A dairy plant moves full pallets from its packing lines to floor stores and low stands all day. Drivers are hard to find for this work, and people walk in the same aisles. The plant needs a driverless pallet stacker that finds its way by laser, fetches a pallet, carries it and sets it down at the ordered height. Staff must be able to stop it, take it over by hand and service it on site.

It works indoors on dry, level concrete. Pallets stand with at least 400 mm of free floor on both sides. The hall already has reflectors on its columns and charging plates in its floor. About 60 vehicles a year are wanted. It is a middle-priced product: cost matters, but less than uptime.

| Need | Target or limit |
|---|---|
| Payload | 1,200 kg, centred 600 mm from the fork heel |
| Pallets | 1,200 x 800 and 1,200 x 1,000 mm, entered from the short side; opening 100 mm high, 600 mm between outer blocks |
| Set-down height | at least 1,300 mm |
| Lifting speed, laden | at least 0.13 m/s |
| Travel speed, laden | at least 1.3 m/s |
| Stop from full speed, laden | within 1.0 m of the brake closing |
| Width / length / height | at most 1,700 / 3,300 / 2,900 mm |
| Turning radius | at most 2,000 mm |
| Mass with battery | at most 2,000 kg |
| Running time | one 8-hour shift |
| Reflectors | centred 2.5 m above the floor |
| Charging plates | 48 V, 100 A, ramped, 28 mm high |
| Safety | ISO 3691-4 |

---

**1. Put the load over an axle, not behind one**

A counterbalanced truck has its front axle about 200 mm from the fork heel, on the body's side. The payload then tips it with 11.8 kN x 0.8 m = 9.4 kN·m. Its own weight, at most 19.6 kN, must act 0.48 m behind that axle merely to balance this, and well beyond that to brake safely. That calls for a long body or ballast. The free floor beside each pallet allows two support legs instead. The load axle lies at y = 1,630 mm and the load centre at 1,670, so the tipping moment is 11.8 kN x 0.04 m = 0.5 kN·m.

The vehicle is 1,500 mm wide, so beside an 800 mm pallet it keeps 50 mm of the free floor clear on each side. Between the axle ends and keeper screws inside the legs 1,168 mm stay free, which leaves a 1,000 mm pallet 84 mm a side.

Empty, the vehicle weighs about 1,740 kg, or 17.1 kN, with its centre of mass at about y = 675 mm. That is 955 mm from the load axle, and the drive wheel stands 1,370 mm from it, so this wheel carries 17.1 kN x 955 / 1,370 = 11.9 kN. Laden, the vehicle weighs 2,940 kg, or 28.8 kN: 8.6 kN on each leg and 11.6 kN on the drive wheel.

**2. Legs that are low, yet hold a 250 mm wheel**

Each leg is a welded box: two 12 mm cheeks, with an 8 mm cover and floor. At its root, 820 mm from the axle, 8.6 kN gives 7.1 kN·m. The 155 mm high section has a modulus of about 239,000 mm³, so the stress is 30 MPa. The wheel is taller than this box, so the cover rises to 305 mm over it. The polyurethane treads are rated at 14 kN.

**3. One steered drive wheel, with its motor standing still**

Driven wheels in the leg tips would need no steering gear, but a 170 mm motor does not fit between cheeks 128 mm apart, and legs 42 mm wider would leave only 8 mm of the free floor clear, or only 42 mm beside a 1,000 mm pallet if they grew inward. One wheel under the doors drives and steers ±90 degrees. With it square across, the vehicle turns about the middle of the load axle.

The traction motor stands on the steering axis and drives down through a coupling and a 20:1 gearbox. The gearbox swivels with the wheel but carries nothing electrical, so no cable has to turn.

- Traction: rolling at 2% takes 0.58 kN x 0.125 m = 72 N·m; 180 N·m is rated. 2,300 rpm / 20 gives 1.5 m/s.
- Steering: scrubbing the standing tyre without a payload, which is the heavier case, takes about 0.7 x 11.9 kN x 20 mm = 167 N·m; 230 N·m is rated.
- Brake: 32 N·m x 20 / 0.125 m = 5.1 kN, which stops 2,940 kg from 1.5 m/s in 0.65 m.
- Steering brake: 1.3 N·m x 215 = 280 N·m, against the 32 N·m with which the traction brake twists the carrier.

The ring gear is a cup whose teeth stand round the slewing bearing. The pinion's middle is therefore only about 30 mm below its gearbox's lower bearing. At the 500 N·m peak it loads that output with 3.9 kN; 4.1 kN is allowed.

**4. A drive that comes off as one unit**

A slewing bearing needs a flat seat, and a welded chassis does not give one. The 20 mm drive shelf is milled and never welded. Six M12 bolts hold it under two ledges, with a peelable shim at each bolt. The wheel's load presses the shelf up against the ledges, so the bolts do not carry it.

**5. 1,500 mm of lift inside a fixed mast**

To set a pallet down at 1,300 mm the blades must reach 1,400, because they lift it 100 mm above its underside. A ram that pushed the carriage directly from 85 to 1,400 mm would need a stroke of 1,315 mm. With its foot 135 mm up and about 200 mm of end pieces it would reach 135 + 200 + 2 x 1,315 = 2,965 mm, above the 2,900 mm allowed. Two leaf chains over sheaves double a 750 mm stroke instead. At full lift the crosshead's chain guard reaches about 2,020 mm, still below the mast's top.

- Ram: payload and carriage, about 1,380 kg, need 2 x 13.5 kN plus the ram's own weight: 27.4 kN. On a 60 mm piston that is 97 bar. The relief valve opens at 120 bar.
- Speed: 13 l/min on 2,827 mm² is 77 mm/s, or 0.15 m/s at the forks.
- Chains: 7 kN each, against a breaking load of 44.5 kN.
- Forks: 1,200 mm, as long as the pallets. Arms of 1,800 mm would stand 600 mm out behind them, where their tips could strike someone or lift the next pallet.
- Rollers: the load and forks tip the carriage with about 8.8 kN·m. Over 360 mm that puts 12.2 kN on each of four rollers.
- Rails: 4.4 kN·m each on 120,700 mm³ gives 36 MPa.

The mast stands on a ledge, and eight M12 bolts hold it to the chassis. The load pulls its top back with about 7.9 kN, or 2 kN on each upper bolt.

**6. A battery that also gives grip**

A lead-acid battery of 48 V and 230 Ah weighs 420 kg. From its place, 82% of that rests on the drive wheel: 3.4 kN of the 11.6. A lithium battery would save mass just where the only driven and braked wheel needs it. The battery rolls out sideways on seven rollers. The charging brushes hang 20 mm above the floor, in a lane that no wheel or fork uses, and ride up onto the 28 mm plate.

**7. Seeing reflectors, and seeing feet**

The navigation laser sits on a pole, with its window about 2.5 m up, higher than the mast's top. Peelable shims at its three screws level the beam. A safety scanner at the right front corner looks under the skirt. One hangs under each flank and one sits on each leg tip. An obstacle scanner looks out through the front window. Staff stop the vehicle with a button on either door or on the hand terminal, with which they also take it over. A stop takes the torque off all three drives and applies the traction and steering brakes.

**8. How 60 a year is made**

- Chassis, legs, mast and carriage: laser-cut and folded S235 and S355, sawn sections, welded. This needs jigs but no press tools.
- Wheels, sheaves, axles and cylinder pieces: turned. The ring gear and pinion are also hobbed.
- Doors and hood: vacuum-formed 4 mm ABS with draft, trimmed and drilled afterwards.
- Bought: motors, gearbox, slewing bearing, forged forks, mast rollers, chains, pump unit, battery, scanners and controllers.

**9. Cables and hoses**

The controllers, contactors and fuses sit on one partition behind the doors. Door leads hang in loops at the hinges. The rear scanners' leads pass the wheels in steel conduits. The carriage's sensor lead runs over the sheave beside a chain. The ram's hose ends in a burst valve.

**10. Assembly and service**

1. Weld the chassis with both drive ledges bolted to one flat plate, then paint it.
2. Fit the low scanners and load wheels.
3. Build and run the drive on the bench; lower the chassis onto it.
4. Build the mast lying down: carriage from the top, cylinder from the rear. Bolt it on and hang the forks.
5. Fit pump unit, electrics and battery.
6. Fit hood, pole, centre panel and doors. Level the laser and test the stop circuit.

The doors open 130 degrees onto the electrics. To take out the drive, the chassis must be lifted.

**11. Check against the brief**

- Payload: to be tested. Ram, chains, rails, legs and treads carry it by calculation, and the forks are rated at 900 kg each at 600 mm; the mast rollers' rating for 12.2 kN is still to be confirmed.
- Pallets: met. Lowered blades are 85 mm high and 540 mm over both.
- Set-down height: met, about 1,480 mm; the blades rise to 1,585, and the pallet's underside hangs 100 mm lower.
- Lifting speed: met, 0.15 m/s.
- Travel speed: met forward, 1.5 m/s; in reverse it depends on the stop tests.
- Stop: to be tested. The brake gives 0.65 m, but needs a grip of 5.1 / 11.6 = 0.44 at the wheel's standing load. In reverse, weight leaves the braked wheel and the stop grows longer. The safety controller must therefore hold the reverse speed to what a laden test stops within 1.0 m, and the rear scanners' fields must reach farther past the fork tips than the vehicle runs on between detecting someone and standing still. Neither setting is in the model yet, and both values wait for that test; this may cost travel speed in reverse.
- Width: met, 1,500 mm. Length: met, about 2,320 mm with the hand terminal docked. Height: met, 2,633 mm.
- Turning radius: met, about 1,755 mm at the corner scanner.
- Mass: estimated at 1,740 kg; to be weighed.
- Shift: 8 kWh at an estimated mean of 1 kW, from 11 kWh, of which a lead-acid battery should give up only about 80%, or 8.8 kWh; to be tested.
- Reflectors: met, the laser's window is centred 2.50 m up. Charging plates: met, the brushes carry 100 A at 48 V and hang 8 mm below the plates' top.
- ISO 3691-4: to be tested.
- Stop and take-over by staff: drawn, to be tested.
- Service on site: open for the drive, which needs the chassis lifted about 650 mm; the buyer must still be asked for a hoist.
- Price: not costed.

Trade-offs, of which I accept only the third:

- A load taller than about 0.9 m hides the reflectors behind it at full lift. Whether enough others stay in view must be worked out from the buyer's reflector plan and load heights, which aren't in yet.
- The relief valve would still lift about 1,530 kg. The navigation computer must therefore stop the lift when the pump unit's pressure sensor shows more than the payload; the sensor is wired to it, but the model has no such cut-out yet. By calculation the payload takes 97 bar, and each 100 kg too much adds 7 bar; the exact setting is still to be found with weighed pallets.
- The steering gearbox has only about 4% in hand at its peak side load.

The vehicle can't be released until the overload cut-out, reverse speed and rear fields are set and tested, and enough reflectors are shown to stay in view at full lift.

design.py (build123d, millimetres) builds the pieces and their assembly, and ends with product, the parts list, where each made piece names the folder of its shop programs. Its other words: bodies: what moves as one, the first standing still; joins: how the copies of a body hold; joints: a tree, each at 0 in the pose drawn; stops: copies that meet at the end of a range; loops: pins that close a linkage; couples: gears, screws, belts and cables; rolls: how it runs on the floor; cables: drawn only; order: each copy with the way it comes from, and how far; show: about six seconds of the product at work; along: threaded on before the wire is fixed; carries: the load of its use; yearly: how many are made in a year; spec: the ratings, loads, sizes and flows of such a product; drives: what moves each axis; tools: tool points with their payload; unit: two parts of one bought reducer or screw; tolerances: datums, sizes and fits that matter, by piece. Part 1 of 6:

FILE: design.py
"""Laser-guided straddle pallet stacker. x runs across, y from the doors to the fork tips, z up."""

import functools
import math

from build123d import *


# ---------------------------------------------------------------- stock and standards
SHEET, TAPPED_SHEET, PLATE, CHEEK, HEAVY, THICK = 4, 6, 8, 12, 15, 25  # steel thicknesses
PLATE_BEND = 12  # inside radius in 8 mm plate
PITCH = {3: 0.5, 4: 0.7, 5: 0.8, 6: 1, 8: 1.25, 10: 1.5, 12: 1.75, 16: 2, 22: 1.5, 24: 3}
TAP_DEPTH = {5: 12, 8: 18, 10: 16, 12: 20, 24: 32}  # of blind holes
CLEAR = {3: 3.4, 4: 4.5, 5: 5.5, 6: 6.6, 8: 9, 10: 11, 12: 13.5, 16: 17.5, 22: 22.5}  # ISO 273; 22: IEC 60947-5-1 panel hole
DISC_WASHER = {5: (5.3, 11, 1.2), 6: (6.4, 14, 1.5)}  # DIN 6796, under screws that clamp plastic
G38, G38_PITCH = 16.7, 1.337  # ISO 228 G3/8 oil port
LEAD_IN = 1  # chamfer of seats and spigots
SIDES = (-1, 1)
UP, DOWN, FRONT, BACK = Rot(0, 0, 0), Rot(180, 0, 0), Rot(90, 0, 0), Rot(-90, 0, 0)  # where a piece's z axis points
OUT = {-1: Rot(0, -90, 0), 1: Rot(0, 90, 0)}


def square(x, y):
    """The four corners of a hole pattern."""
    return [(-x, -y), (x, -y), (x, y), (-x, y)]


def circle(r, angles):
    """Points of a bolt circle."""
    return [(r * math.cos(math.radians(a)), r * math.sin(math.radians(a))) for a in angles]


def shifted(centre, points):
    return [(centre[0] + u, centre[1] + v) for u, v in points]


# blind rivet nut M6, drawn before its neck is folded
RIVET_NUT_D = 6  # thread
RIVET_NUT_BODY = 8.9  # body diameter
RIVET_NUT_HEAD = 13  # head diameter
RIVET_NUT_HT = 1.5  # head thickness
RIVET_NUT_L = 18  # whole length before setting
RIVET_NUT_TL = 6.5  # threaded length, at the far end
RIVET_NUT_NECK = 7.2  # bore of the thin-walled neck

# ---------------------------------------------------------------- base and legs
HALF = 750  # half the width
INSIDE = HALF - CHEEK
FRONT_HALF, FACET_ANGLE, SKIRT_LAP = 525, 36, 65
FACET_Y = (INSIDE - FRONT_HALF) * math.tan(math.radians(FACET_ANGLE))
DECK_TOP, SKIRT_BOTTOM, SIDE_BOTTOM, FOOT_BOTTOM, GUARD_BOTTOM = 570, 115, 80, 50, 40
DECK_UNDER = DECK_TOP - PLATE
SIDE_FRONT = 168
WINDOW_W, WINDOW_H, WINDOW_R, WINDOW_Z, PANE_LAP, PANE_T, TAPE_T = 330, 146, 65, 423, 14, 5, 1
NOTCH_X, NOTCH_Y, NOTCH_TOP = 480, 380, 250  # cut away for the corner scanner
SKIRT_TABS = [(-430, 36, 20), (-225, 40, 40)]  # under the front and under the left facet: place along it, width, drop
POST_W, POST_D, POST_R, FRAME_Y, FRAME_TOP = 140, 80, 8, 715, 1650
POST_IN, BULKHEAD_Y = HALF - POST_W, FRAME_Y + POST_D
POST_X, POST_TOP, BEAM_H = HALF - POST_W / 2, FRAME_TOP - SHEET, 60
SLING_HOLE = (645, 1485, 24)  # x, z, diameter
LEG_Y, LEG_IN, LEG_TOP, LEG_TIP = BULKHEAD_Y + HEAVY, POST_IN - CHEEK, 235, 1790
LEG_ROOT, COVER_FRONT, CHEEK_NOSE = 560, 680, (400, 400)  # each leg's box runs on under its post, and its inner cheek rises to the deck
LEG_X, LEG_ROOM = (HALF + LEG_IN) / 2, HALF - LEG_IN - 2 * CHEEK
HUMP_FOOT, HUMP_START, HUMP_TOP, TIP_BEVEL = 1390, 1500, 305, 55
LEG_LINE = [(LEG_TIP, SIDE_BOTTOM), (LEG_TIP, HUMP_TOP - TIP_BEVEL), (LEG_TIP - TIP_BEVEL, HUMP_TOP), (HUMP_START, HUMP_TOP), (HUMP_FOOT, LEG_TOP), (COVER_FRONT, LEG_TOP)]
LEG_FLOOR_END = 1470
LEG_CABLE_Z, CONDUIT_D, CONDUIT_WALL, CONDUIT_END, TIP_WAY = 200, 16, 2, 1740, 22  # the rear scanner's lead
CONDUIT_X = LEG_IN + CHEEK + CONDUIT_D / 2
WEB_X, WEB_HOLES = 250, [(620, 200, 60), (110, 480, 70), (620, 470, 90)]  # y, z, diameter
DRIVE_OPENING = (-160, 215, 165, 350)  # x and y limits in the deck
LIDAR_OPENING = (70, 36)  # half width, front edge
DECK_HOLES = [(x, y, 60) for x, y in ((-320, 200), (-630, 250), (330, 150), (620, 240))]  # hose and cable ways

# ---------------------------------------------------------------- wheels
WHEEL_R, WHEEL_W, RIM_D, PRIMER = 125, 80, 190, 0.03  # the treads are cast onto the primed rims
AXLE_Y, AXLE_D, AXLE_PROUD, KEEPER_T, KEEPER_NECK = 1630, 25, 14, 6, 18
KEEPER_HOLES = [(-22, 26), (22, 26)]  # from the axle
WHEEL_BEARING = (30, 62, 16)  # 6206-2RS
SEAT_GRIP = 0.025  # of the outer rings, which turn under load
HUB_SEAT, HUB_BORE = 20, 54  # depth of each bearing seat, and the bore between them
HUB_HOLES, HUB_HOLE_D = circle(63, range(0, 360, 60)), 24
HUB_SHOULDERS = WHEEL_W - 2 * HUB_SEAT
INNER_SPACER = HUB_SHOULDERS - 0.4  # always the shorter, so that it cannot load the balls
OUTER_SPACER = (LEG_ROOM - HUB_SHOULDERS) / 2 - WHEEL_BEARING[2] - 0.6
SPACER_D, SLEEVE_PLAY, SLEEVE_REACH = 38, 0.013, 8  # each outer spacer's sleeve slides through its bearing (g6), and carries the inner spacer

# ---------------------------------------------------------------- drive and steering
DRIVE_Y = 260
GEARBOX_TOP, GEARBOX_FLANGE, GEARBOX_PILOT = 328, 16, 90
GEARBOX_HOLES = circle(98, (0, 60, 120, 240, 300))
SPUR_X, SPUR_LOBE, SPUR_RATIO, BEVEL_RATIO, SPUR_Z = -85, 77, 4, 5, 288
HUB_FACE, HUB_PILOT, RIM_WEB, RIM_RECESS = -25, 50, 20, 164
WHEEL_BOLTS = circle(45, range(0, 360, 72))
MODULE, RING_TEETH, PINION_TEETH, BACKLASH, RING_FACE, RING_WEB, RING_BOSS = 2, 135, 22, 0.1, 32, 24, 2
PINION_X = MODULE * (RING_TEETH + PINION_TEETH) / 2
SLEW_BORE, SLEW_OD, SLEW_W, SLEW_TRACK, SLEW_SINK = 115, 240, 28, 178, 8.6  # bolted crossed roller bearing
SLEW_Z = GEARBOX_TOP + RING_WEB + RING_BOSS
SLEW_INNER_HOLES, SLEW_OUTER_HOLES = circle(69.5, range(15, 360, 30)), circle(108.5, range(0, 360, 30))
SHELF_T, SHELF_RECESS, SHELF_RELIEF, SHELF_FRONT, SHELF_REAR = 20, 3, (190, 5), 26, 460
SLEW_SEAT = SLEW_OD + 0.06
SHELF_Z = SLEW_Z + SLEW_W - SHELF_RECESS
SHELF_TOP = SHELF_Z + SHELF_T
SHELF_HALF, SHELF_L, SHELF_MIDDLE = WEB_X - 8, SHELF_REAR - SHELF_FRONT, (SHELF_FRONT + SHELF_REAR) / 2
LEDGE_W, LEDGE_T, SHELF_BOLT_X, SHELF_BOLT_YS = 50, 24, 219, (-180, 0, 180)  # the wheel's load presses the shelf up against two ledges
SHIM = (13, 37, 1)  # at each bolt; peeled to take up what the ledges have drawn in welding
SHELF_BOLTS = [(s * SHELF_BOLT_X, SHELF_MIDDLE - DRIVE_Y + y) for s in SIDES for y in SHELF_BOLT_YS]
MOTOR_D, MOTOR_H, MOTOR_PILOT, MOTOR_FLANGE, MOTOR_SHAFT = 170, 260, 110, 14, 22
MOTOR_HOLES = circle(100, range(45, 360, 90))
COUPLING_D, COUPLING_HUB, COUPLING_GAP, COUPLING_Z = 55, 18, 18, GEARBOX_TOP + 9  # jaw coupling size 24, between motor and gearbox
COUPLING_TOP = COUPLING_Z + 2 * COUPLING_HUB + COUPLING_GAP
BRAKE_D, BRAKE_H, BRAKE_HOLES, RELEASE_SCREWS = 150, 66, circle(66, (90, 210, 330)), circle(48, (135, 315))
ENCODER_HOLES = [(-38, 0), (38, 0)]
SERVO_PILOT, SERVO_FLANGE, SERVO_SHAFT, SERVO_KEY, SERVO_HOLES = 70, 10, 22, 6, square(30, 30)
PINION_H, PINION_SCREW = 37, 8
PINION_Z = SHELF_Z - 1 - PINION_H  # hard under the planetary gearbox's output bearing
ANGLE_SENSOR_TURN, ANGLE_SENSOR_PILOT, ANGLE_SENSOR_FLANGE, ANGLE_SENSOR_HOLES = -35, 50, 6, square(25, 25)  # the steering encoder, whose own pinion runs on the ring gear
ANGLE_SENSOR_SEAT = Rot(0, 0, ANGLE_SENSOR_TURN) * Pos(PINION_X, 0, 0)
STEER_RANGE, STEER_OVERRUN, BUFFER_D, BUFFER_H = 90, 5, 36, 68
STEER_STOPS = circle(158, (-55, 55))  # the gearbox's lobe meets them after the overrun
ZERO_SWITCH, ZERO_PITCH = circle(150, (201,))[0], 1  # M12 x 1, over the lobe's edge when the wheel runs straight
GEAR_GUARD, GEAR_GUARD_T = (72, 190, 152, 64, 116), 2  # inner and outer x, half width, height, radius left for the gearbox
LIDAR_Y, LIDAR_HOLES = 80, [(-52, 0), (52, 0)]
SHELF_SEATS = {MOTOR_PILOT: (0, 0), SERVO_PILOT: (PINION_X, 0), ANGLE_SENSOR_PILOT: circle(PINION_X, (ANGLE_SENSOR_TURN,))[0]}
SHELF_TAPS = {5: [tuple((ANGLE_SENSOR_SEAT * Pos(x, y, 0)).position)[:2] for x, y in ANGLE_SENSOR_HOLES],
              6: shifted((PINION_X, 0), SERVO_HOLES) + shifted((0, LIDAR_Y - DRIVE_Y), LIDAR_HOLES), 8: SLEW_OUTER_HOLES + MOTOR_HOLES, 16: STEER_STOPS}
SHELF_TOOLING = square(190, 170)  # holes that hold it on the mill's table

# ---------------------------------------------------------------- mast, carriage and forks
FORK_LOW, FORK_Z, LIFT = 85, 335, 1500  # top of the blades: lowered and as drawn; the whole lift
RAISED = FORK_Z - FORK_LOW
MAST_HALF, MAST_TOP, RAIL_W, RAIL_H, RAIL_WALL = 305, 2070, 140, 55, 15.9  # a drawn mast profile with 5/8 inch walls, whose track leaves roller 4.461 a play of 0.5
RAIL_Y = LEG_Y + HEAVY + RAIL_W / 2
TIE_HALF, TIE_BACK = MAST_HALF - 10, LEG_Y + HEAVY
HEAD_FRONT, HEAD_REAR, HEAD_BOTTOM, HEAD_WINDOW = 730, 880, 1658, (270, 260, 1810, 35)  # window: width, height, centre, corner
LIFTING_HOLES = [(s * 250, 2000, 30) for s in SIDES]  # x, z, diameter
FOOT_TIE, MID_TIE, FRAME_TIE, TOP_TIE = (100, 330), (830, 950), (1530, FRAME_TOP), (1960, MAST_TOP)
GUSSET_X, GUSSET = 66, (100, 180)  # under the cylinder's load
FOOT_BOLTS, HEAD_BOLTS = shifted((0, 230), square(115, 65)), [(x, 1610) for x in (-190, -95, 95, 190)]
PAD_HALF, PAD_H = 250, 70
CAP_HOLES = [(x, RAIL_WALL / 2) for x in (-45, 45)]
RAM_Y, BED_Z, ANCHOR_PLATE_Z = 905, FOOT_TIE[0] + 10, 880
ROD_D, ROD_L, ROD_THREAD, BARREL_D, BARREL_WALL = 45, 880, (24, 28), 70, 5
BARREL_WAY, JAW_HALF, JAW_HOLES = BARREL_D + 1, 54, [(-45, 0), (45, 0)]  # the anchor plate's open jaw, which a keeper shuts
RAM_FOOT, RAM_BASE_H, RAM_SPIGOT, PORT_Z = BED_Z + THICK, 50, 35, 27  # the spigot keeps the piston's seal clear of the weld
PISTON_H, PISTON_RECESS, SPANNER_HOLES, SPANNER_PIN = 60, (44, 3), [(-16.5, 0), (16.5, 0)], (6, 8)
LEAK_PORT, ELBOW, BARREL_LEAD_IN = (5, 28), (13, 21), (1.5, 5)  # port: thread, from the collar's top; elbow: height and reach of its tube
LEAK_Y = -48  # where the leak-oil tube runs down, from the ram's axis
GLAND_D, GLAND_SPIGOT, GLAND_NOSE, GLAND_FLANGE, GLAND_HOLES = 110, 64, 33, 25, circle(44, range(0, 360, 60))
COLLAR_H, COLLAR_SOCKET = 45, 10
PISTON_LOW = RAM_FOOT + RAM_BASE_H + RAM_SPIGOT
GLAND_Z = PISTON_LOW + PISTON_H + LIFT / 2 + GLAND_NOSE
BARREL_Z = RAM_FOOT + RAM_BASE_H
BARREL_L = GLAND_Z - COLLAR_H + COLLAR_SOCKET - BARREL_Z
PISTON_SEAL, ROD_SEAL, WIPER, GLAND_RING = (50, 8, 8), (55, 2, 8), (53, 15, 5), (59.4, -20, 4)  # groove: diameter, where it starts, width
PISTON_Z = PISTON_LOW + RAISED / 2
ROD_Z = PISTON_Z + PISTON_H
CROSSHEAD, CROSSHEAD_SOCKET, CROSS_PIN = (110, 80, 140), 40, 10
CHAIN_GUARD, CHAIN_GUARD_HOLES = (212, 60), [(-35, 0), (35, 0)]  # keeps a slack chain in its track
CROSSHEAD_Z, SHEAVE_RISE = ROD_Z + ROD_L - CROSSHEAD_SOCKET, 75
SHEAVE_Z = CROSSHEAD_Z + SHEAVE_RISE
SHEAVE_BEARING, SHEAVE_X, SHEAVE_W, SHEAVE_LIP, SHEAVE_D = (35, 72, 17), 60, 46, 4, 116  # two 6207-2RS
CHAIN_R, CHAIN_H, CHAIN_X, CHAIN_TRACK, LEAD_X, LEAD_D = 55, 12, 80, 22, 99, 6  # leaf chain BL444 and the sensor lead beside it
CLIP_X = SHEAVE_X + SHEAVE_LIP + 2 * SHEAVE_BEARING[2]
ROLLER_D, ROLLER_W, ROLLER_H, ROLLER_ZS = 107.7, 31, 55, (60, 420)  # combined roller 4.461
ROLLER_STUB, ROLLER_STUB_L, ROLLER_SHOULDER, THRUST_SET = 60, 14, 71, 0.7  # an eccentric sets the thrust roller out to suit the welded mast
CHEEK_OUT = MAST_HALF - RAIL_WALL - ROLLER_H - 1
CHEEK_IN = CHEEK_OUT - THICK
BAR_Y, BAR_T, BAR_H, BAR_L = 985, 40, 100, 600
BAR_LOW, BAR_SPAN, LIP_T, LIP_H, LIP_ANGLE, NOTCH_W = 31, 407, 16, 13, 20, 16  # ISO 2328 class 2A
LIP_SLOPE = math.tan(math.radians(LIP_ANGLE))
LIP_ROOT = LIP_T + LIP_H * LIP_SLOPE
FORK_X, FORK_W, FORK_T, FORK_L, FORK_TIP, FORK_TAPER = 220, 100, 45, 1200, 16, 750  # 540 over both, in the 600 of an EN 13698-1 pallet
FORK_NOSE = (20, 90)  # the tip narrows by so much a side, over that length
TIP_CELL, FORK_WAY = (8, 40), 6
HEEL_Y, BAR_TOP = BAR_Y + BAR_T, BAR_LOW + BAR_SPAN
TONGUE, LIP_RAMP = 12, (12, 3)  # the cheeks reach between the bars and set their span; the lips' ends lead the hooks on
NOTCHES, NOTCH_DEEP, END_STOP_X = [s * x for s in SIDES for x in (FORK_X - 80, FORK_X - 40, FORK_X)], 12, 285
HOOK_W, HOOK_D, HOOK_H, HOOK_PLAY = 80, 38, 28, (1, 2)  # play: behind the lip, and over both bars
LOW_HOOK, LOCK_Y, LOCK_L = BAR_LOW - HOOK_PLAY[1], 8, 40  # a hexagon socket set screw in the lower hook bears in a notch, and draws the fork down onto the upper bar
LUG_Z, LUG_IN, LUG_FRONT = 85, 58, 940
WIRE_X = 160  # the height encoder's wire

# ---------------------------------------------------------------- doors, hood and what carries them
DOOR_T, DOOR_FRONT, DOOR_REAR, DOOR_INNER, DOOR_BOTTOM, DOOR_TOP, DOOR_FLAT = 4, 6, 305, 92, 575, 1400, 436
DOOR_TURNS = ((250, 18, 48), (300, 15, 50), (110, 54, 260))  # round the corner: radius, angle, and the flat that follows
DOOR_EDGES = (90, 45, 25, 14)  # radii of crease, shoulder, sill and inner edge
LEAN, LEAN_Z, DRAFT = 18, 1120, 3
INSET = [(118, 72, 8), (408, 72, 16), (464, 210, 8), (118, 210, 8)]  # across, and up the leaning face
INSET_SCREWS = [(135, 60), (395, 60), (450, 222), (135, 222)]
PANEL_T, BUTTON_XS, BUTTON_ROWS, TERMINAL_AT = 3, (215, 265, 315), (112, 172), (290, 150)
LAMP_ZS, STOP_Z, LATCH_AT, CAM_Y, CAM_L, CAM_T = (910, 966, 1022), 1138, (160, 996), 46, 85, 6
CAM_RAMP = (3, 14, 62)  # draws the door in: its rise, and where it ends and starts, from the slot's middle
VENT_AT, FAN_HOLES, VENT_HOLES = (62, 1195), square(41, 41), square(17, 17)
RATING_PLATE, RATING_Z = (110, 170, 2), 1015
HINGE_ALONG, HINGE_ZS, DOOR_SWING = 135, (720, 1310), 130
HINGE_DOOR_HOLES, HINGE_WALL_HOLES = [(-38, z) for z in (-17, 17)], [(-36, z) for z in (-17, 17)]
STAY_FOOT, STAY_HEAD, STAY_RISE = (620, 92), (145, 38), 17  # a stay stops each open door: its pins in the deck and on the door, its height over the deck
STAY_PIN, STAY_PIN_THREAD, STAY_BRACKET = (8, 25), (6, 2.6, 11), (60, 70, 38)  # ISO 7379 shoulder; thread, neck and length; bracket: width, height, over the deck
PARTITION_Y, PARTITION_HALF, ROOF_TOP, ROOF_HALF, ARCH_HALF, ARCH_TOP = 325, 715, 1400, 620, 110, 990
ROOF_UNDER = ROOF_TOP - TAPPED_SHEET
COLUMN_X, CENTRE_Y, CENTRE_T, COLUMN_FOOT = 84, 26, 2, 160
COLUMN_HOLES = [(235, 1130), (235, 1290)]  # cable ways
TIE_ZS, TIE_L, TIE_H, TIE_SCREW_X, DOOR_BUFFER_X = (770, 1090), 310, 36, 55, 140
SOCKET_Z, CORD_GLAND_UP = 670, 240
HOOD_HALF, HOOD_FRONT, HOOD_REAR, HOOD_BOTTOM, HOOD_TOP, HOOD_T = 628, 185, 708, 1404, 1540, 4
HOOD_CORNER, HOOD_EDGE, HOOD_DRAFT, HOOD_NOTCH, HOOD_NOTCH_R = 70, 38, 4, (56, 280), 20
HOOD_SCREWS, SOUNDER_AT, HOOD_PLUG_AT, DOME_AT = shifted((0, 510), square(480, 120)), (330, 1452), (560, 1462), (0, 400)
ROOF_HOLES = [(-330, 400, 50)]
SILL_X, SILL_YS, SILL_H, SILL_FOOT, SILL_T = 742, (350, 640), 52, 44, 3
SILL_SCREWS = [(SILL_X - 30, y) for y in (385, 605)]
GUIDE_POST, GUIDE_POST_X, GUIDE_SCREWS = (60, 40, 3), 615, [(628, z) for z in (720, 1250)]
RIVET_NUT_HOLE = 9
GUIDE_ACCESS = 14  # lets the screws' heads through the near wall
GUIDE_MIDDLE = sum(z for _, z in GUIDE_SCREWS) / 2
GUIDE_HALF = ROOF_UNDER - 3 - GUIDE_MIDDLE

# ---------------------------------------------------------------- pole
POLE_Y, POLE_W, POLE_WALL, POLE_R, POLE_TOP = 200, 70, 4, 8, 2450
POLE_FOOT, POLE_HOLES, POLE_BORE, SEAT_FRONT = (104, 150), square(30, 58), 50, 122
POLE_Z = ROOF_TOP + CHEEK
POLE_SLOTS, POLE_SLOT_W = [(2015, 90), (2135, 50)], 16  # centre and length
CABLE_BAR, CABLE_BAR_Z, CABLE_BAR_HOLES = (120, 16), 2100, [(-50, 0), (50, 0)]
LASER_W, LASER_HOLES = 132, [(-50, -30), (50, -30), (0, 52)]
LASER_SHIM = (6.4, 18, 3)  # at each screw; peeled until the beam sweeps level with the floor
LAMP_SHELF_Z, TOWER_X, AERIAL_Z, AERIAL_X = 2180, 103, 1995, -158
HORN_X, HORN_HOLES = -POLE_W / 2, [(0, 2030), (0, 2115)]

# ---------------------------------------------------------------- supply and controls
BATTERY, BATTERY_Y, BATTERY_PAD = (1220, 283, 700), 505, 10  # the length is that over the tray's two tapped pads
BED_ROLLER_D, BED_AXLE_D, BED_AXLE_Z, BED_XS = 40, 12, DECK_TOP + 24, [195 * k for k in range(-3, 4)]  # the battery rolls out to either side
BED_GAP, BED_RAIL_H, BED_HALF, BED_FLARE = BATTERY[1] + 8, 75, 695, (65, 14)  # flare: length, and width a side
BATTERY_Z = BED_AXLE_Z + BED_ROLLER_D / 2
RETAINER_W, RETAINER_H, RETAINER_FOOT, RETAINER_BOLT_Z = 120, 180, 80, 140
RETAINER_HOLES, RETAINER_SLOT = [(55, y) for y in (-35, 35)], 20
PUMP_AT, PUMP_HOLES, TANK_D = (-470, 200), square(78, 78), 150
SPREADER_AT, SPREADER, SPREADER_HOLES = (385, 1010), (510, 240, 10), square(240, 105)
UNITS = {  # x, z, width, height, depth
    "Navigation computer": (-490, 1270, 260, 160, 70),
    "Safety controller": (-230, 1270, 220, 120, 85),
    "Brake relay": (-230, 800, 130, 100, 60),
    "Converter": (-490, 1030, 200, 110, 55),
    "Control fuses": (-490, 1137, 180, 60, 40),
    "Steering drive": (250, 1270, 180, 120, 50),
    "Battery socket": (520, 1240, 130, 100, 45),
    "Fuse holder": (590, 790, 110, 60, 40),
    "Branch fuses": (520, 650, 140, 60, 40),
    "Main contactor": (450, 760, 120, 80, 75),
    "Charge contactor": (310, 760, 100, 80, 75),
}
INVERTERS, INVERTER = [(265, 1010), (505, 1010)], (220, 160, 65)
TERMINALS = {"Navigation computer": 12, "Safety controller": 25, "Brake relay": 5, "Converter": 5, "Control fuses": 8, "Steering drive": 7,
             "Battery socket": 4, "Fuse holder": 2, "Branch fuses": 5, "Main contactor": 4, "Charge contactor": 3}
INVERTER_TERMINALS, TERMINAL_H, EAR = 9, 10, 4
RADIO_AT, RADIO, RADIO_TERMINALS = (-200, 480), (160, 100, 40), 3
BOARD_AT, BOARD, BOARD_HOLES, STANDOFF_H = (-230, 1040), (120, 80, 1.6), [(u, v) for u in (-55, 0, 55) for v in (-35, 35)], 12
BOARD_PLUGS = [(u, v) for v in (-31, 31) for u in (-44, -28, -12, 12, 28, 44)] + [(46, 0)]
PARTITION_HOLES, PLUG_WAY = [(-330, 1360, 50)], (520, 1342, 160, 76)  # the battery's plug, with its handle, passes through the second
COLLECTOR_AT, COLLECTOR_HOLES = (430, 145), [(-70, 0), (70, 0)]  # x and z on the bulkhead, in a lane that no wheel or fork runs in
STRAP_AT = (330, 140)
CORNER_AT, CORNER_HOLES, CORNER_DROP = (662, 72), [(-45, 74), (45, 74)], 22  # its window hangs below the skirt
FLANK_AT, FLANK_SHELF_W = (535, 530, 227), 120  # a scanner under each side looks out below the side plate, 67 over the floor
REAR_SCANNER_Z, REAR_HOLES, REAR_FOOT = 152, square(42, 45), 10
LIMIT_SWITCHES, SWITCH_HOLES = [(THICK / 2 - CHEEK_OUT, z) for z in (1985, 890)], [(-11, 36), (11, 36)]
SWITCH_W, SWITCH_H, SWITCH_SET = 40, 20, 8  # its face is 5 from the carriage's cheek; slots set its height
HEIGHT_ENCODER_Z, HEIGHT_HOLES = 2015, [(-40, 0), (40, 0)]
PALLET_HOLES, PALLET_EYE = [(-30, 0), (30, 0)], 25  # over the blades: level with the deck of an EN 13698-1 pallet, whether it stands or is carried
MAST_CABLE = (-150, 900)  # through the back wall and the middle tie
HEAVY_WAY, SHEET_WAY = 40, 90  # cable ways in 15 and in 4 mm steel
HOSE_WAY = (0, RAM_FOOT + PORT_Z)


def unit_holes(width, height):
    """Screw holes in the two ears of an electrical unit."""
    return square(width / 2 - 8, height / 2 - 12) if height > 100 else [(8 - width / 2, 0), (width / 2 - 8, 0)]


# ================================================================ features
CUT = Mode.SUBTRACT
STANDING = (Align.CENTER, Align.CENTER, Align.MIN)


def outline(*corners):
    """A polygon; a third number rounds that corner."""
    with BuildSketch() as sketch:
        Polygon(*[c[:2] for c in corners], align=None)
        for c in corners:
            if len(c) > 2:
                fillet(sketch.vertices().sort_by_distance((c[0], c[1], 0))[0], c[2])
    return sketch.sketch


def bent_section(line, thickness, radius):
    """The section of a bent sheet that lies to the left of its mould line."""
    points = [Vector(p) for p in line]
    normals = [(b - a).normalized().rotate(Axis.Z, 90) for a, b in zip(points, points[1:])]
    near, far = [], []
    for k, p in enumerate(points):
        before, after = normals[max(k - 1, 0)], normals[min(k, len(normals) - 1)]
        q = p + (before + after) * (thickness / (1 + before.dot(after)))
        radii = [(radius + thickness,), (radius,)] if 0 < k < len(normals) else [(), ()]
        if before.cross(after).Z < 0:
            radii.reverse()
        near.append((p.X, p.Y, *radii[0]))
        far.append((q.X, q.Y, *radii[1]))
    return outline(*near, *far[::-1])


def chamfered(*corners):
    """A turned profile as (radius, z) points; a third number chamfers that corner."""
    points = []
    for k, c in enumerate(corners):
        if len(c) == 2:
            points.append(c)
            continue
        for other in (corners[k - 1], corners[(k + 1) % len(corners)]):
            run = math.dist(c[:2], other[:2])
            points.append(tuple(c[i] + (other[i] - c[i]) * c[2] / run for i in (0, 1)))
    return points


def half_section(profile):
    """The face that a turned profile encloses, ready to revolve about z."""
    with BuildSketch(Plane.XZ) as sketch:
        Polygon(*profile, align=None)
    return sketch.sketch


def block(x0, x1, y0, y1, z0, z1, mode=Mode.ADD, r=0):
    """A box between limits, with upright edges rounded by r."""
    with BuildSketch(Plane.XY.offset(z0)) as sketch:
        with Locations(((x0 + x1) / 2, (y0 + y1) / 2)):
            RectangleRounded(x1 - x0, y1 - y0, r) if r else Rectangle(x1 - x0, y1 - y0)
    extrude(sketch.sketch, amount=z1 - z0, mode=mode)


def rods(points, d, z0, z1, mode=Mode.ADD, place=UP):
    """Round bars (or holes) from z0 to z1 at each point, in the frame place."""
    with Locations(*[place * Pos(x, y, z0) for x, y in points]):
        Cylinder(d / 2, z1 - z0, align=STANDING, mode=mode)


def rod(d, z0, z1, mode=Mode.ADD, place=UP):
    rods([(0, 0)], d, z0, z1, mode, place)


def spigot(d, root, tip):
    """A round seat along z, with a lead-in at its tip."""
    revolve(half_section(chamfered((0, root), (d / 2, root), (d / 2, tip, LEAD_IN), (0, tip))), Axis.Z)


def lead_ins(places, d):
    """Chamfers the mouths of bores, each of which goes down the -z axis of its place."""
    with Locations(*[place * Pos(0, 0, -LEAD_IN) for place in places]):
        Cone(d / 2, d / 2 + LEAD_IN, LEAD_IN, align=STANDING, mode=CUT)


def holes(points, d):
    """Round holes in the sketch that is being drawn."""
    with Locations(*points):
        Circle(d / 2, mode=CUT)


def ways(cutouts):
    """Cable ways (u, v, diameter) in the sketch that is being drawn."""
    for u, v, d in cutouts:
        holes([(u, v)], d)


def core_depth(d):
    return TAP_DEPTH[d] + 3 * PITCH[d]


def tapped(places, d):
    """Blind tapped holes, each down the -z axis of its place, with the tap drill's run-out."""
    for place in places:
        rod(d, -TAP_DEPTH[d], 0, CUT, place)
        rod(round(d - PITCH[d], 1), -core_depth(d), 0, CUT, place)


def gear_outline(teeth):
    """Involute teeth of 20 degrees, the first one on +x."""
    pitch_r, alpha = MODULE * teeth / 2, math.radians(20)
    base_r, root_r, tip_r = pitch_r * math.cos(alpha), pitch_r - 1.25 * MODULE, pitch_r + MODULE

    def half_angle(r):
        a = math.acos(min(base_r / r, 1))
        return (math.pi * MODULE / 2 - BACKLASH) / (2 * pitch_r) + math.tan(alpha) - alpha - math.tan(a) + a

    def point(r, k, hand):
        a = 2 * math.pi * k / teeth + hand * half_angle(r)
        return r * math.cos(a), r * math.sin(a)

    low = max(base_r, root_r)
    flank, edges = (low, (low + tip_r) / 2, tip_r), []
    for k in range(teeth):
        for hand in SIDES:
            edges.append(Edge.make_three_point_arc(*[point(r, k, hand) for r in flank]))
            if low > root_r:
                edges.append(Edge.make_line(point(root_r, k, hand), point(low, k, hand)))
        edges.append(Edge.make_line(point(tip_r, k, -1), point(tip_r, k, 1)))
        edges.append(Edge.make_line(point(root_r, k, 1), point(root_r, k + 1, -1)))
    return Face(Wire(edges))


ACROSS = Plane.XZ  # plates that stand across the vehicle are drawn in x and z, and extruded toward +y
AFT = (0, 1, 0)


# ================================================================ chassis weldment
def make_skirt():
    line = [(-INSIDE, FACET_Y + SKIRT_LAP), (-INSIDE, FACET_Y), (-FRONT_HALF, 0), (FRONT_HALF, 0), (INSIDE, FACET_Y), (INSIDE, FACET_Y + SKIRT_LAP)]
    with BuildPart() as skirt:
        with BuildSketch(Plane.XY.offset(SKIRT_BOTTOM)):
            add(bent_section(line, PLATE, PLATE_BEND))
        extrude(amount=DECK_UNDER - SKIRT_BOTTOM)
        with BuildSketch(ACROSS):
            with Locations((0, WINDOW_Z)):
                RectangleRounded(WINDOW_W, WINDOW_H, WINDOW_R)
            add(outline((NOTCH_X, 0), (HALF, 0), (HALF, NOTCH_TOP), (NOTCH_X, NOTCH_TOP, 10)))
        extrude(amount=FACET_Y + SKIRT_LAP, dir=AFT, mode=CUT)
        for wall, (along, width, drop) in zip((UP, Pos(-FRONT_HALF, 0, 0) * Rot(0, 0, -FACET_ANGLE)), SKIRT_TABS):
            with BuildSketch(Plane(wall * FRONT)):
                with Locations((along, SKIRT_BOTTOM)):
                    RectangleRounded(width, 2 * drop, 6)
            extrude(amount=-PLATE)
    return skirt.part


def leg_edge():
    """The wheel guard, tip and hump that both cheeks of a leg share."""
    guard = [(AXLE_Y - 140, SIDE_BOTTOM), (AXLE_Y - 110, GUARD_BOTTOM, 10), (AXLE_Y + 110, GUARD_BOTTOM, 10)]
    return [*guard, LEG_LINE[0], *[(*p, PLATE_BEND + PLATE) for p in LEG_LINE[1:4]], (*LEG_LINE[4], PLATE_BEND)]


def side_plate(*front):
    """front: the corners of its front edge, from the deck down to the foot that stops a tilt over the corner."""
    y = front[-1][0]
    foot = [(y, FOOT_BOTTOM, 6), (y + 35, FOOT_BOTTOM, 6), (y + 55, SIDE_BOTTOM)]
    with BuildPart() as plate:
        with BuildSketch(Plane.YZ):
            add(outline(*front, *foot, *leg_edge(), (FRAME_Y, LEG_TOP), (FRAME_Y, DECK_UNDER)))
            holes([(AXLE_Y, WHEEL_R)], AXLE_D)
        extrude(amount=CHEEK / 2, both=True)
    return plate.part


def make_side_plate():
    return side_plate((SIDE_FRONT, DECK_UNDER))


def make_notched_side_plate():
    """Leaves the corner scanner its view round the right front corner."""
    return side_plate((SIDE_FRONT, DECK_UNDER), (SIDE_FRONT, NOTCH_TOP), (NOTCH_Y, NOTCH_TOP, 20))


def make_leg_cheek():
    with BuildPart() as cheek:
        with BuildSketch(Plane.YZ):
            add(outline((LEG_ROOT, SIDE_BOTTOM, 40), *leg_edge(), (BULKHEAD_Y, LEG_TOP), (BULKHEAD_Y, DECK_UNDER), (CHEEK_NOSE[0], DECK_UNDER), (*CHEEK_NOSE, 40)))
            holes([(AXLE_Y, WHEEL_R)], AXLE_D)
            holes(shifted((AXLE_Y, WHEEL_R), KEEPER_HOLES), 8)
        extrude(amount=CHEEK / 2, both=True)
    return cheek.part


LEG_END = Pos(0, LEG_TIP, REAR_SCANNER_Z) * BACK


def make_leg_cover():
    with BuildPart() as cover:
        with BuildSketch(Plane.YZ):
            add(bent_section(LEG_LINE, PLATE, PLATE_BEND))
        extrude(amount=LEG_ROOM / 2, both=True)
        rods(REAR_HOLES, 8, -PLATE, 0, CUT, LEG_END)
        rods([(0, REAR_SCANNER_Z - LEG_CABLE_Z)], TIP_WAY, -PLATE, 0, CUT, LEG_END)
    return cover.part


FLOOR_FRONT = LEG_ROOT + 30


def make_leg_floor():
    with BuildPart() as floor:
        block(-LEG_ROOM / 2, LEG_ROOM / 2, 0, LEG_FLOOR_END - FLOOR_FRONT, 0, PLATE)
    return floor.part


def make_leg_conduit():
    """Carries the rear scanner's lead past the wheel."""
    with BuildPart() as conduit:
        rod(CONDUIT_D, 0, CONDUIT_END - LEG_ROOT)
        rod(CONDUIT_D - 2 * CONDUIT_WALL, 0, CONDUIT_END - LEG_ROOT, CUT)
    return conduit.part


def make_bulkhead():
    """Its lower corners are cut away, and stand on the legs."""
    edge = [(LEG_IN, SIDE_BOTTOM), (LEG_IN, LEG_TOP), (INSIDE, LEG_TOP), (INSIDE, DECK_TOP, 10)]
    with BuildPart() as bulkhead:
        with BuildSketch(ACROSS):
            add(outline(*edge, *[(-c[0], *c[1:]) for c in edge[::-1]]))
            holes(FOOT_BOLTS, 12)
            holes(shifted(COLLECTOR_AT, COLLECTOR_HOLES), 8)
            holes([HOSE_WAY], HEAVY_WAY)
        extrude(amount=HEAVY, dir=AFT)
    return bulkhead.part


def make_mast_ledge():
    with BuildPart() as ledge:
        block(-PAD_HALF, PAD_HALF, 0, HEAVY, 0, FOOT_TIE[0] - SIDE_BOTTOM)
    return ledge.part


def make_web():
    with BuildPart() as web:
        with BuildSketch(Plane.YZ):
            add(outline((PLATE, SKIRT_BOTTOM), (BULKHEAD_Y, SKIRT_BOTTOM), (BULKHEAD_Y, DECK_UNDER), (PLATE, DECK_UNDER)))
            ways(WEB_HOLES)
            holes([STRAP_AT], 8)
        extrude(amount=PLATE / 2, both=True)
    return web.part


LEDGE_HOLES = [(SHELF_BOLT_X - WEB_X, y) for y in SHELF_BOLT_YS]


def make_drive_ledge():
    """Its face lies on z = 0 and the web on x = 0. It is faced and tapped before it is welded in."""
    with BuildPart() as ledge:
        block(-LEDGE_W, 0, -SHELF_L / 2, SHELF_L / 2, 0, LEDGE_T)
        rods(LEDGE_HOLES, 12, 0, LEDGE_T, CUT)
    return ledge.part


def make_drive_shelf():
    """Carries the whole drive as one unit. Its origin lies on the steering axis, in the underside."""
    with BuildPart() as shelf:
        block(-SHELF_HALF, SHELF_HALF, SHELF_FRONT - DRIVE_Y, SHELF_REAR - DRIVE_Y, 0, SHELF_T, r=10)
        rod(SLEW_SEAT, 0, SHELF_RECESS, CUT)  # register of the slewing bearing
        lead_ins([DOWN], SLEW_SEAT)
        rod(SHELF_RELIEF[0], 0, SHELF_RELIEF[1], CUT)  # clears its inner ring
        for d, centre in SHELF_SEATS.items():
            rods([centre], d, 0, SHELF_T, CUT)
            lead_ins([Pos(*centre, SHELF_T)], d)
        rods([ZERO_SWITCH], 12, 0, SHELF_T, CUT)
        rods(SHELF_TOOLING, CLEAR[8], 0, SHELF_T, CUT)
        rods(SHELF_BOLTS, CLEAR[12], 0, SHELF_T, CUT)
        for d, points in SHELF_TAPS.items():
            rods(points, d, 0, SHELF_T, CUT)
    return shelf.part


CORNER = Pos(*CORNER_AT, NOTCH_TOP) * Rot(0, 0, FACET_ANGLE)  # the corner scanner's seat; its -y looks out


def make_scanner_shelf():
    """Lies behind the right facet, over the notch."""
    wall = CORNER.inverse() * Pos(FRONT_HALF, 0, NOTCH_TOP)
    with BuildPart() as shelf:
        with BuildSketch():
            front = wall.position.Y + PLATE
            add(outline((-90, front), (90, front), (90, 100, 15), (-90, 100, 15)))
            holes(CORNER_HOLES, 6)
        extrude(amount=PLATE)
    return shelf.part


def make_flank_shelf():
    """Spans from a web to the leg's cheek, in the frame of the scanner that hangs under it."""
    with BuildPart() as shelf:
        block(-FLANK_SHELF_W / 2, FLANK_SHELF_W / 2, FLANK_AT[0] - LEG_IN, FLANK_AT[0] - WEB_X - PLATE, 0, PLATE)
        rods(CORNER_HOLES, 6, 0, PLATE, CUT)
    return shelf.part


def make_deck():
    edge = [(FRONT_HALF - 1, 2), (HALF - 2, SIDE_FRONT - 3, 8), (HALF - 2, FRAME_Y), (POST_IN, FRAME_Y), (POST_IN, BULKHEAD_Y)]
    left, right, front, rear = DRIVE_OPENING
    slot, nose = LIDAR_OPENING
    retainers = [(s * (BATTERY[0] / 2 + x), BATTERY_Y + y) for s in SIDES for x, y in RETAINER_HOLES]
    with BuildPart() as deck:
        with BuildSketch():
            add(outline(*edge, *[(-c[0], *c[1:]) for c in edge[::-1]]))
            add(outline((-slot, nose, 10), (slot, nose, 10), (slot, front), (right, front, 20), (right, rear, 20), (left, rear, 20), (left, front, 20), (-slot, front)), mode=CUT)
            ways([*DECK_HOLES, (*PUMP_AT, TANK_D + 6)])
            holes(shifted(PUMP_AT, PUMP_HOLES) + retainers, 8)
            holes([(s * x, y) for s in SIDES for x, y in (*SILL_SCREWS, STAY_FOOT)], 6)
        extrude(amount=PLATE)
    return deck.part


def box_section(w, h, wall, r):
    with BuildSketch() as section:
        RectangleRounded(w, h, r)
        RectangleRounded(w - 2 * wall, h - 2 * wall, r - wall, mode=CUT)
    return section.sketch


def post(side):
    """A frame post with z as in the vehicle; the holes are nearer its inner edge."""
    face = Pos(0, -POST_D / 2, 0) * FRONT
    with BuildPart() as tube:
        with BuildSketch(Plane.XY.offset(LEG_TOP)):
            add(box_section(POST_W, POST_D, SHEET, POST_R))
        extrude(amount=POST_TOP - LEG_TOP)
        rods([(side * (SLING_HOLE[0] - POST_X), SLING_HOLE[1])], SLING_HOLE[2], -SHEET, 0, CUT, face)
        rods([(side * (x - POST_X), z) for x, z in GUIDE_SCREWS], RIVET_NUT_HOLE, -SHEET, 0, CUT, face)
    return tube.part


def make_left_post():
    return post(-1)


def make_right_post():
    return post(1)


def make_top_beam():
    with BuildPart() as beam:
        with BuildSketch(Plane.YZ):
            add(box_section(POST_D, BEAM_H, SHEET, POST_R))
        extrude(amount=POST_IN, both=True)
    return beam.part


def make_frame_cap():
    with BuildPart() as cap:
        block(-HALF, HALF, -POST_D / 2, POST_D / 2, 0, SHEET, r=POST_R)
    return cap.part


def make_back_wall():
    edge = [(POST_X, DECK_TOP), (POST_X, POST_TOP - 15, 10), (PAD_HALF + 15, POST_TOP - 15), (PAD_HALF + 15, POST_TOP - PAD_H - 15, 10)]
    with BuildPart() as wall:
        with BuildSketch(ACROSS):
            add(outline(*edge, *[(-c[0], *c[1:]) for c in edge[::-1]]))
            holes([MAST_CABLE], SHEET_WAY)
        extrude(amount=SHEET, dir=AFT)
    return wall.part


def make_mast_pad():
    with BuildPart() as pad:
        with BuildSketch(ACROSS):
            with Locations((0, POST_TOP - PAD_H / 2)):
                RectangleRounded(2 * PAD_HALF, PAD_H, 8)
            holes(HEAD_BOLTS, 12)
        extrude(amount=HEAVY, dir=AFT)
    return pad.part


def door_plan(inset):
    """The right door seen from above, inset from its skin: start, end and radius of each arc, and the end of the flat after it."""
    start, heading, runs = Vector(DOOR_FLAT, DOOR_FRONT + inset), 0, []
    for radius, turn, flat in DOOR_TURNS:
        centre = start + Vector(0, radius - inset).rotate(Axis.Z, heading)
        heading += turn
        end = centre - Vector(0, radius - inset).rotate(Axis.Z, heading)
        runs.append((start, end, radius - inset, end + Vector(flat, 0).rotate(Axis.Z, heading)))
        start = runs[-1][3]
    return runs


def on_door(side, flat, along, z):
    """A place on one of the flats round a door's corner; its z looks outward."""
    start = door_plan(0)[flat][1]
    heading = sum(turn for _, turn, _ in DOOR_TURNS[: flat + 1])
    return Pos(side * start.X, start.Y, z) * Rot(0, 0, side * heading) * Pos(side * along, 0, 0) * FRONT


LEANING = Pos(0, DOOR_FRONT, LEAN_Z) * Rot(90 - LEAN, 0, 0)  # the doors' leaning face: x across, y up the slope
HINGE_AXIS = (on_door(1, 2, HINGE_ALONG, 0) * Pos(0, 0, -DOOR_T)).position
HINGE_REACH = PARTITION_Y - HINGE_AXIS.Y


def make_partition():
    arch = [(-ARCH_HALF, DECK_TOP), (-ARCH_HALF, ARCH_TOP, 20), (ARCH_HALF, ARCH_TOP, 20), (ARCH_HALF, DECK_TOP)]
    with BuildPart() as wall:
        with BuildSketch(ACROSS):
            add(outline((-PARTITION_HALF, DECK_TOP), *arch, (PARTITION_HALF, DECK_TOP), (PARTITION_HALF, ROOF_UNDER, 42), (-PARTITION_HALF, ROOF_UNDER, 42)))
            ways(PARTITION_HOLES)
            with Locations(PLUG_WAY[:2]):
                SlotOverall(*PLUG_WAY[2:], mode=CUT)
            holes([p for x, z, w, h, _ in UNITS.values() for p in shifted((x, z), unit_holes(w, h))], 5)
            holes([(s * (HINGE_AXIS.X + x), z + v) for s in SIDES for z in HINGE_ZS for x, v in HINGE_WALL_HOLES], 5)
            holes(shifted(SPREADER_AT, SPREADER_HOLES), 6)
            holes(shifted(BOARD_AT, BOARD_HOLES), 3)
        extrude(amount=TAPPED_SHEET, dir=AFT)
    return wall.part


def make_roof():
    edge = [(ROOF_HALF, PARTITION_Y), (ROOF_HALF, FRAME_Y), (POST_IN, FRAME_Y), (POST_IN, BULKHEAD_Y)]
    with BuildPart() as roof:
        with BuildSketch():
            add(outline(*edge, *[(-x, y) for x, y in edge[::-1]]))
            ways(ROOF_HOLES)
            holes(HOOD_SCREWS, 6)
            holes(shifted(RADIO_AT, unit_holes(*RADIO[:2])), 5)
        extrude(amount=TAPPED_SHEET)
    return roof.part


def centre_line(behind):
    """The centre panel's line, foot to top, so far behind its face."""
    y = CENTRE_Y + behind
    knee = LEAN_Z - behind * math.tan(math.radians(LEAN / 2))
    return [(y, DECK_TOP), (y, knee), (y + (ROOF_TOP - CHEEK - knee) * math.tan(math.radians(LEAN)), ROOF_TOP - CHEEK)]


def make_column_cheek():
    """The latch cam rides up the front edge of its slot."""
    foot, knee, top = centre_line(CENTRE_T)
    (rise, end, start), z, clear = CAM_RAMP, LATCH_AT[1], CAM_Y + CAM_T + 4
    with BuildPart() as cheek:
        with BuildSketch(Plane.YZ):
            add(outline(foot, (COLUMN_FOOT, DECK_TOP), (COLUMN_FOOT, ARCH_TOP, 20), (PARTITION_Y, ARCH_TOP), (PARTITION_Y, top[1]), top, (*knee, 40)))
            holes(COLUMN_HOLES, SHEET_WAY)
            with Locations(*[(foot[0], z) for z in TIE_ZS]):
                Rectangle(2 * PLATE, TIE_H + 0.4, mode=CUT)
            add(outline((CAM_Y - rise, z - start, 2), (clear, z - start, 2), (clear, z + start, 2), (CAM_Y - rise, z + start, 2), (CAM_Y, z + end), (CAM_Y, z - end)), mode=CUT)
        extrude(amount=SHEET / 2, both=True)
    return cheek.part


def make_panel_tie():
    with BuildPart() as tie:
        with BuildSketch(ACROSS):
            RectangleRounded(TIE_L, TIE_H, 6)
            holes([(s * x, 0) for s in SIDES for x in (TIE_SCREW_X, DOOR_BUFFER_X)], 5)
        extrude(amount=PLATE, dir=AFT)
    return tie.part

def make_pole_seat():
    with BuildPart() as seat:
        with BuildSketch():
            half = COLUMN_X + SHEET
            add(outline((-half, SEAT_FRONT - POLE_Y, 4), (half, SEAT_FRONT - POLE_Y, 4), (half, PARTITION_Y - POLE_Y), (-half, PARTITION_Y - POLE_Y)))
            holes([(0, 0)], POLE_BORE)
            holes(POLE_HOLES, 10)
        extrude(amount=CHEEK)
    return seat.part


def make_battery_rail():
    """Guides the battery with its face on y = 0; the rollers' axles drop into its slots."""
    (long, wide), slot, floor = BED_FLARE, BED_AXLE_D + 0.4, BED_AXLE_Z - DECK_TOP - BED_AXLE_D / 2
    with BuildPart() as rail:
        with BuildSketch():
            add(bent_section([(-BED_HALF, wide), (long - BED_HALF, 0), (BED_HALF - long, 0), (BED_HALF, wide)], PLATE, PLATE_BEND))
        extrude(amount=BED_RAIL_H)
        with BuildSketch(ACROSS):
            with Locations(*[(x, floor + BED_RAIL_H / 2) for x in BED_XS]):
                SlotOverall(BED_RAIL_H, slot, rotation=90)
        extrude(amount=PLATE, dir=AFT, mode=CUT)
    return rail.part


# ================================================================ wheels and steering gear
HUB_SEAT_R, SHEAVE_SEAT_R = (WHEEL_BEARING[1] - SEAT_GRIP) / 2, (SHEAVE_BEARING[1] - SEAT_GRIP) / 2
HUB_PROFILE = chamfered(
    (HUB_SEAT_R, -WHEEL_W / 2, 1), (RIM_D / 2, -WHEEL_W / 2, 2), (RIM_D / 2, WHEEL_W / 2, 2), (HUB_SEAT_R, WHEEL_W / 2, 1),
    (HUB_SEAT_R, HUB_SHOULDERS / 2), (HUB_BORE / 2, HUB_SHOULDERS / 2), (HUB_BORE / 2, -HUB_SHOULDERS / 2), (HUB_SEAT_R, -HUB_SHOULDERS / 2))


def make_load_wheel_hub():
    with BuildPart() as hub:
        revolve(half_section(HUB_PROFILE), Axis.Z)
        rods(HUB_HOLES, HUB_HOLE_D, -WHEEL_W / 2, WHEEL_W / 2, CUT)
    return hub.part


AXLE_R = (AXLE_D - 0.02) / 2
AXLE_PROFILE = chamfered(
    (0, 0), (AXLE_R, 0, 1), (AXLE_R, HALF - LEG_IN), (KEEPER_NECK / 2, HALF - LEG_IN), (KEEPER_NECK / 2, HALF - LEG_IN + KEEPER_T + 0.3),
    (AXLE_R, HALF - LEG_IN + KEEPER_T + 0.3), (AXLE_R, HALF - LEG_IN + AXLE_PROUD, 1), (0, HALF - LEG_IN + AXLE_PROUD))


def make_axle():
    with BuildPart() as axle:
        revolve(half_section(AXLE_PROFILE), Axis.Z)
    return axle.part


def spacer_profile(bore, outside, length):
    return chamfered((bore / 2, 0, 0.3), (outside / 2, 0, 0.3), (outside / 2, length, 0.3), (bore / 2, length, 0.3))


SLEEVE_R, SLEEVE_L, SLEEVE_BORE = (WHEEL_BEARING[0] - SLEEVE_PLAY) / 2, WHEEL_BEARING[2] + SLEEVE_REACH, AXLE_D + 0.1
INNER_SPACER_PROFILE = spacer_profile(WHEEL_BEARING[0] + 0.4, SPACER_D, INNER_SPACER)
OUTER_SPACER_PROFILE = chamfered(
    (SLEEVE_BORE / 2, -SLEEVE_L, 0.8), (SLEEVE_R, -SLEEVE_L, 0.8), (SLEEVE_R, 0), (SPACER_D / 2, 0, 0.3), (SPACER_D / 2, OUTER_SPACER, 3), (SLEEVE_BORE / 2, OUTER_SPACER, 1.5))
SHEAVE_SPACER_PROFILE = spacer_profile(SHEAVE_BEARING[0] + 0.4, 44, SHEAVE_X + SHEAVE_LIP - CROSSHEAD[0] / 2 - 0.2)


def spacer(profile):
    with BuildPart() as ring:
        revolve(half_section(profile), Axis.Z)
    return ring.part


def make_inner_spacer():
    return spacer(INNER_SPACER_PROFILE)


def make_outer_spacer():
    return spacer(OUTER_SPACER_PROFILE)


def make_sheave_spacer():
    return spacer(SHEAVE_SPACER_PROFILE)


def make_axle_keeper():
    with BuildPart() as keeper:
        with BuildSketch(Plane.YZ):
            add(outline((-36, KEEPER_NECK / 2 + 0.3, 3), (36, KEEPER_NECK / 2 + 0.3, 3), (36, 40, 8), (-36, 40, 8)))
            holes(KEEPER_HOLES, CLEAR[8])
        extrude(amount=KEEPER_T / 2, both=True)
    return keeper.part


RIM_PROFILE = chamfered(
    (RIM_RECESS / 2, -WHEEL_W / 2, 1), (RIM_D / 2, -WHEEL_W / 2, 2), (RIM_D / 2, WHEEL_W / 2, 2), (RIM_RECESS / 2, WHEEL_W / 2, 1),
    (RIM_RECESS / 2, HUB_FACE + RIM_WEB), (HUB_PILOT / 2, HUB_FACE + RIM_WEB), (HUB_PILOT / 2, HUB_FACE, 1), (RIM_RECESS / 2, HUB_FACE))


def make_drive_rim():
    with BuildPart() as rim:
        revolve(half_section(RIM_PROFILE), Axis.Z)
        rods(WHEEL_BOLTS, CLEAR[12], HUB_FACE, HUB_FACE + RIM_WEB, CUT)
    return rim.part


RING_TOP, RING_SINK, RING_SINK_D = RING_WEB + RING_BOSS, 9, 15
RING_H, RING_TIP, RING_FOOT, RING_CUP, RING_SEAT = SHELF_Z - 3 - GEARBOX_TOP, MODULE * (RING_TEETH + 2), 262, SLEW_OD + 4, 164  # height; diameters
RING_SPIGOT, RING_SPIGOT_TOP = SLEW_BORE - 0.04, RING_TOP + 6
RING_OUTSIDE = [(GEARBOX_PILOT / 2, 0, 1), (RING_FOOT / 2, 0, 1), (RING_FOOT / 2, RING_H - RING_FACE), (RING_TIP / 2, RING_H - RING_FACE), (RING_TIP / 2, RING_H), (RING_CUP / 2, RING_H, 1)]
RING_PROFILE = chamfered(
    *RING_OUTSIDE, (RING_CUP / 2, RING_WEB), (RING_SEAT / 2, RING_WEB), (RING_SEAT / 2, RING_TOP),
    (RING_SPIGOT / 2, RING_TOP), (RING_SPIGOT / 2, RING_SPIGOT_TOP, LEAD_IN), (GEARBOX_PILOT / 2, RING_SPIGOT_TOP))


def make_ring_gear():
    """A cup whose toothed rim stands round the slewing bearing, so that the pinion runs close under its own bearings."""
    with BuildPart() as ring:
        revolve(half_section(RING_PROFILE), Axis.Z)
        extrude(gear_outline(RING_TEETH), amount=RING_H, dir=(0, 0, 1), mode=Mode.INTERSECT)
        rods(SLEW_INNER_HOLES, CLEAR[8], 0, RING_TOP, CUT)
        rods(SLEW_INNER_HOLES, RING_SINK_D, 0, RING_SINK, CUT)
        rods(GEARBOX_HOLES, 10, 0, RING_WEB, CUT)
    return ring.part


KEYWAY_TO, PINION_TIP = SERVO_SHAFT / 2 + 2.8, MODULE * (PINION_TEETH + 2)  # DIN 6885 keyway 6 x 2.8
PINION_PROFILE = chamfered((SERVO_SHAFT / 2, 0), (PINION_TIP / 2, 0), (PINION_TIP / 2, PINION_H), (SERVO_SHAFT / 2, PINION_H, 0.5))


def make_steering_pinion():
    with BuildPart() as pinion:
        revolve(half_section(PINION_PROFILE), Axis.Z)
        extrude(gear_outline(PINION_TEETH), amount=PINION_H, dir=(0, 0, 1), mode=Mode.INTERSECT)
        block(0, KEYWAY_TO, -SERVO_KEY / 2, SERVO_KEY / 2, 0, PINION_H, CUT)
    return pinion.part
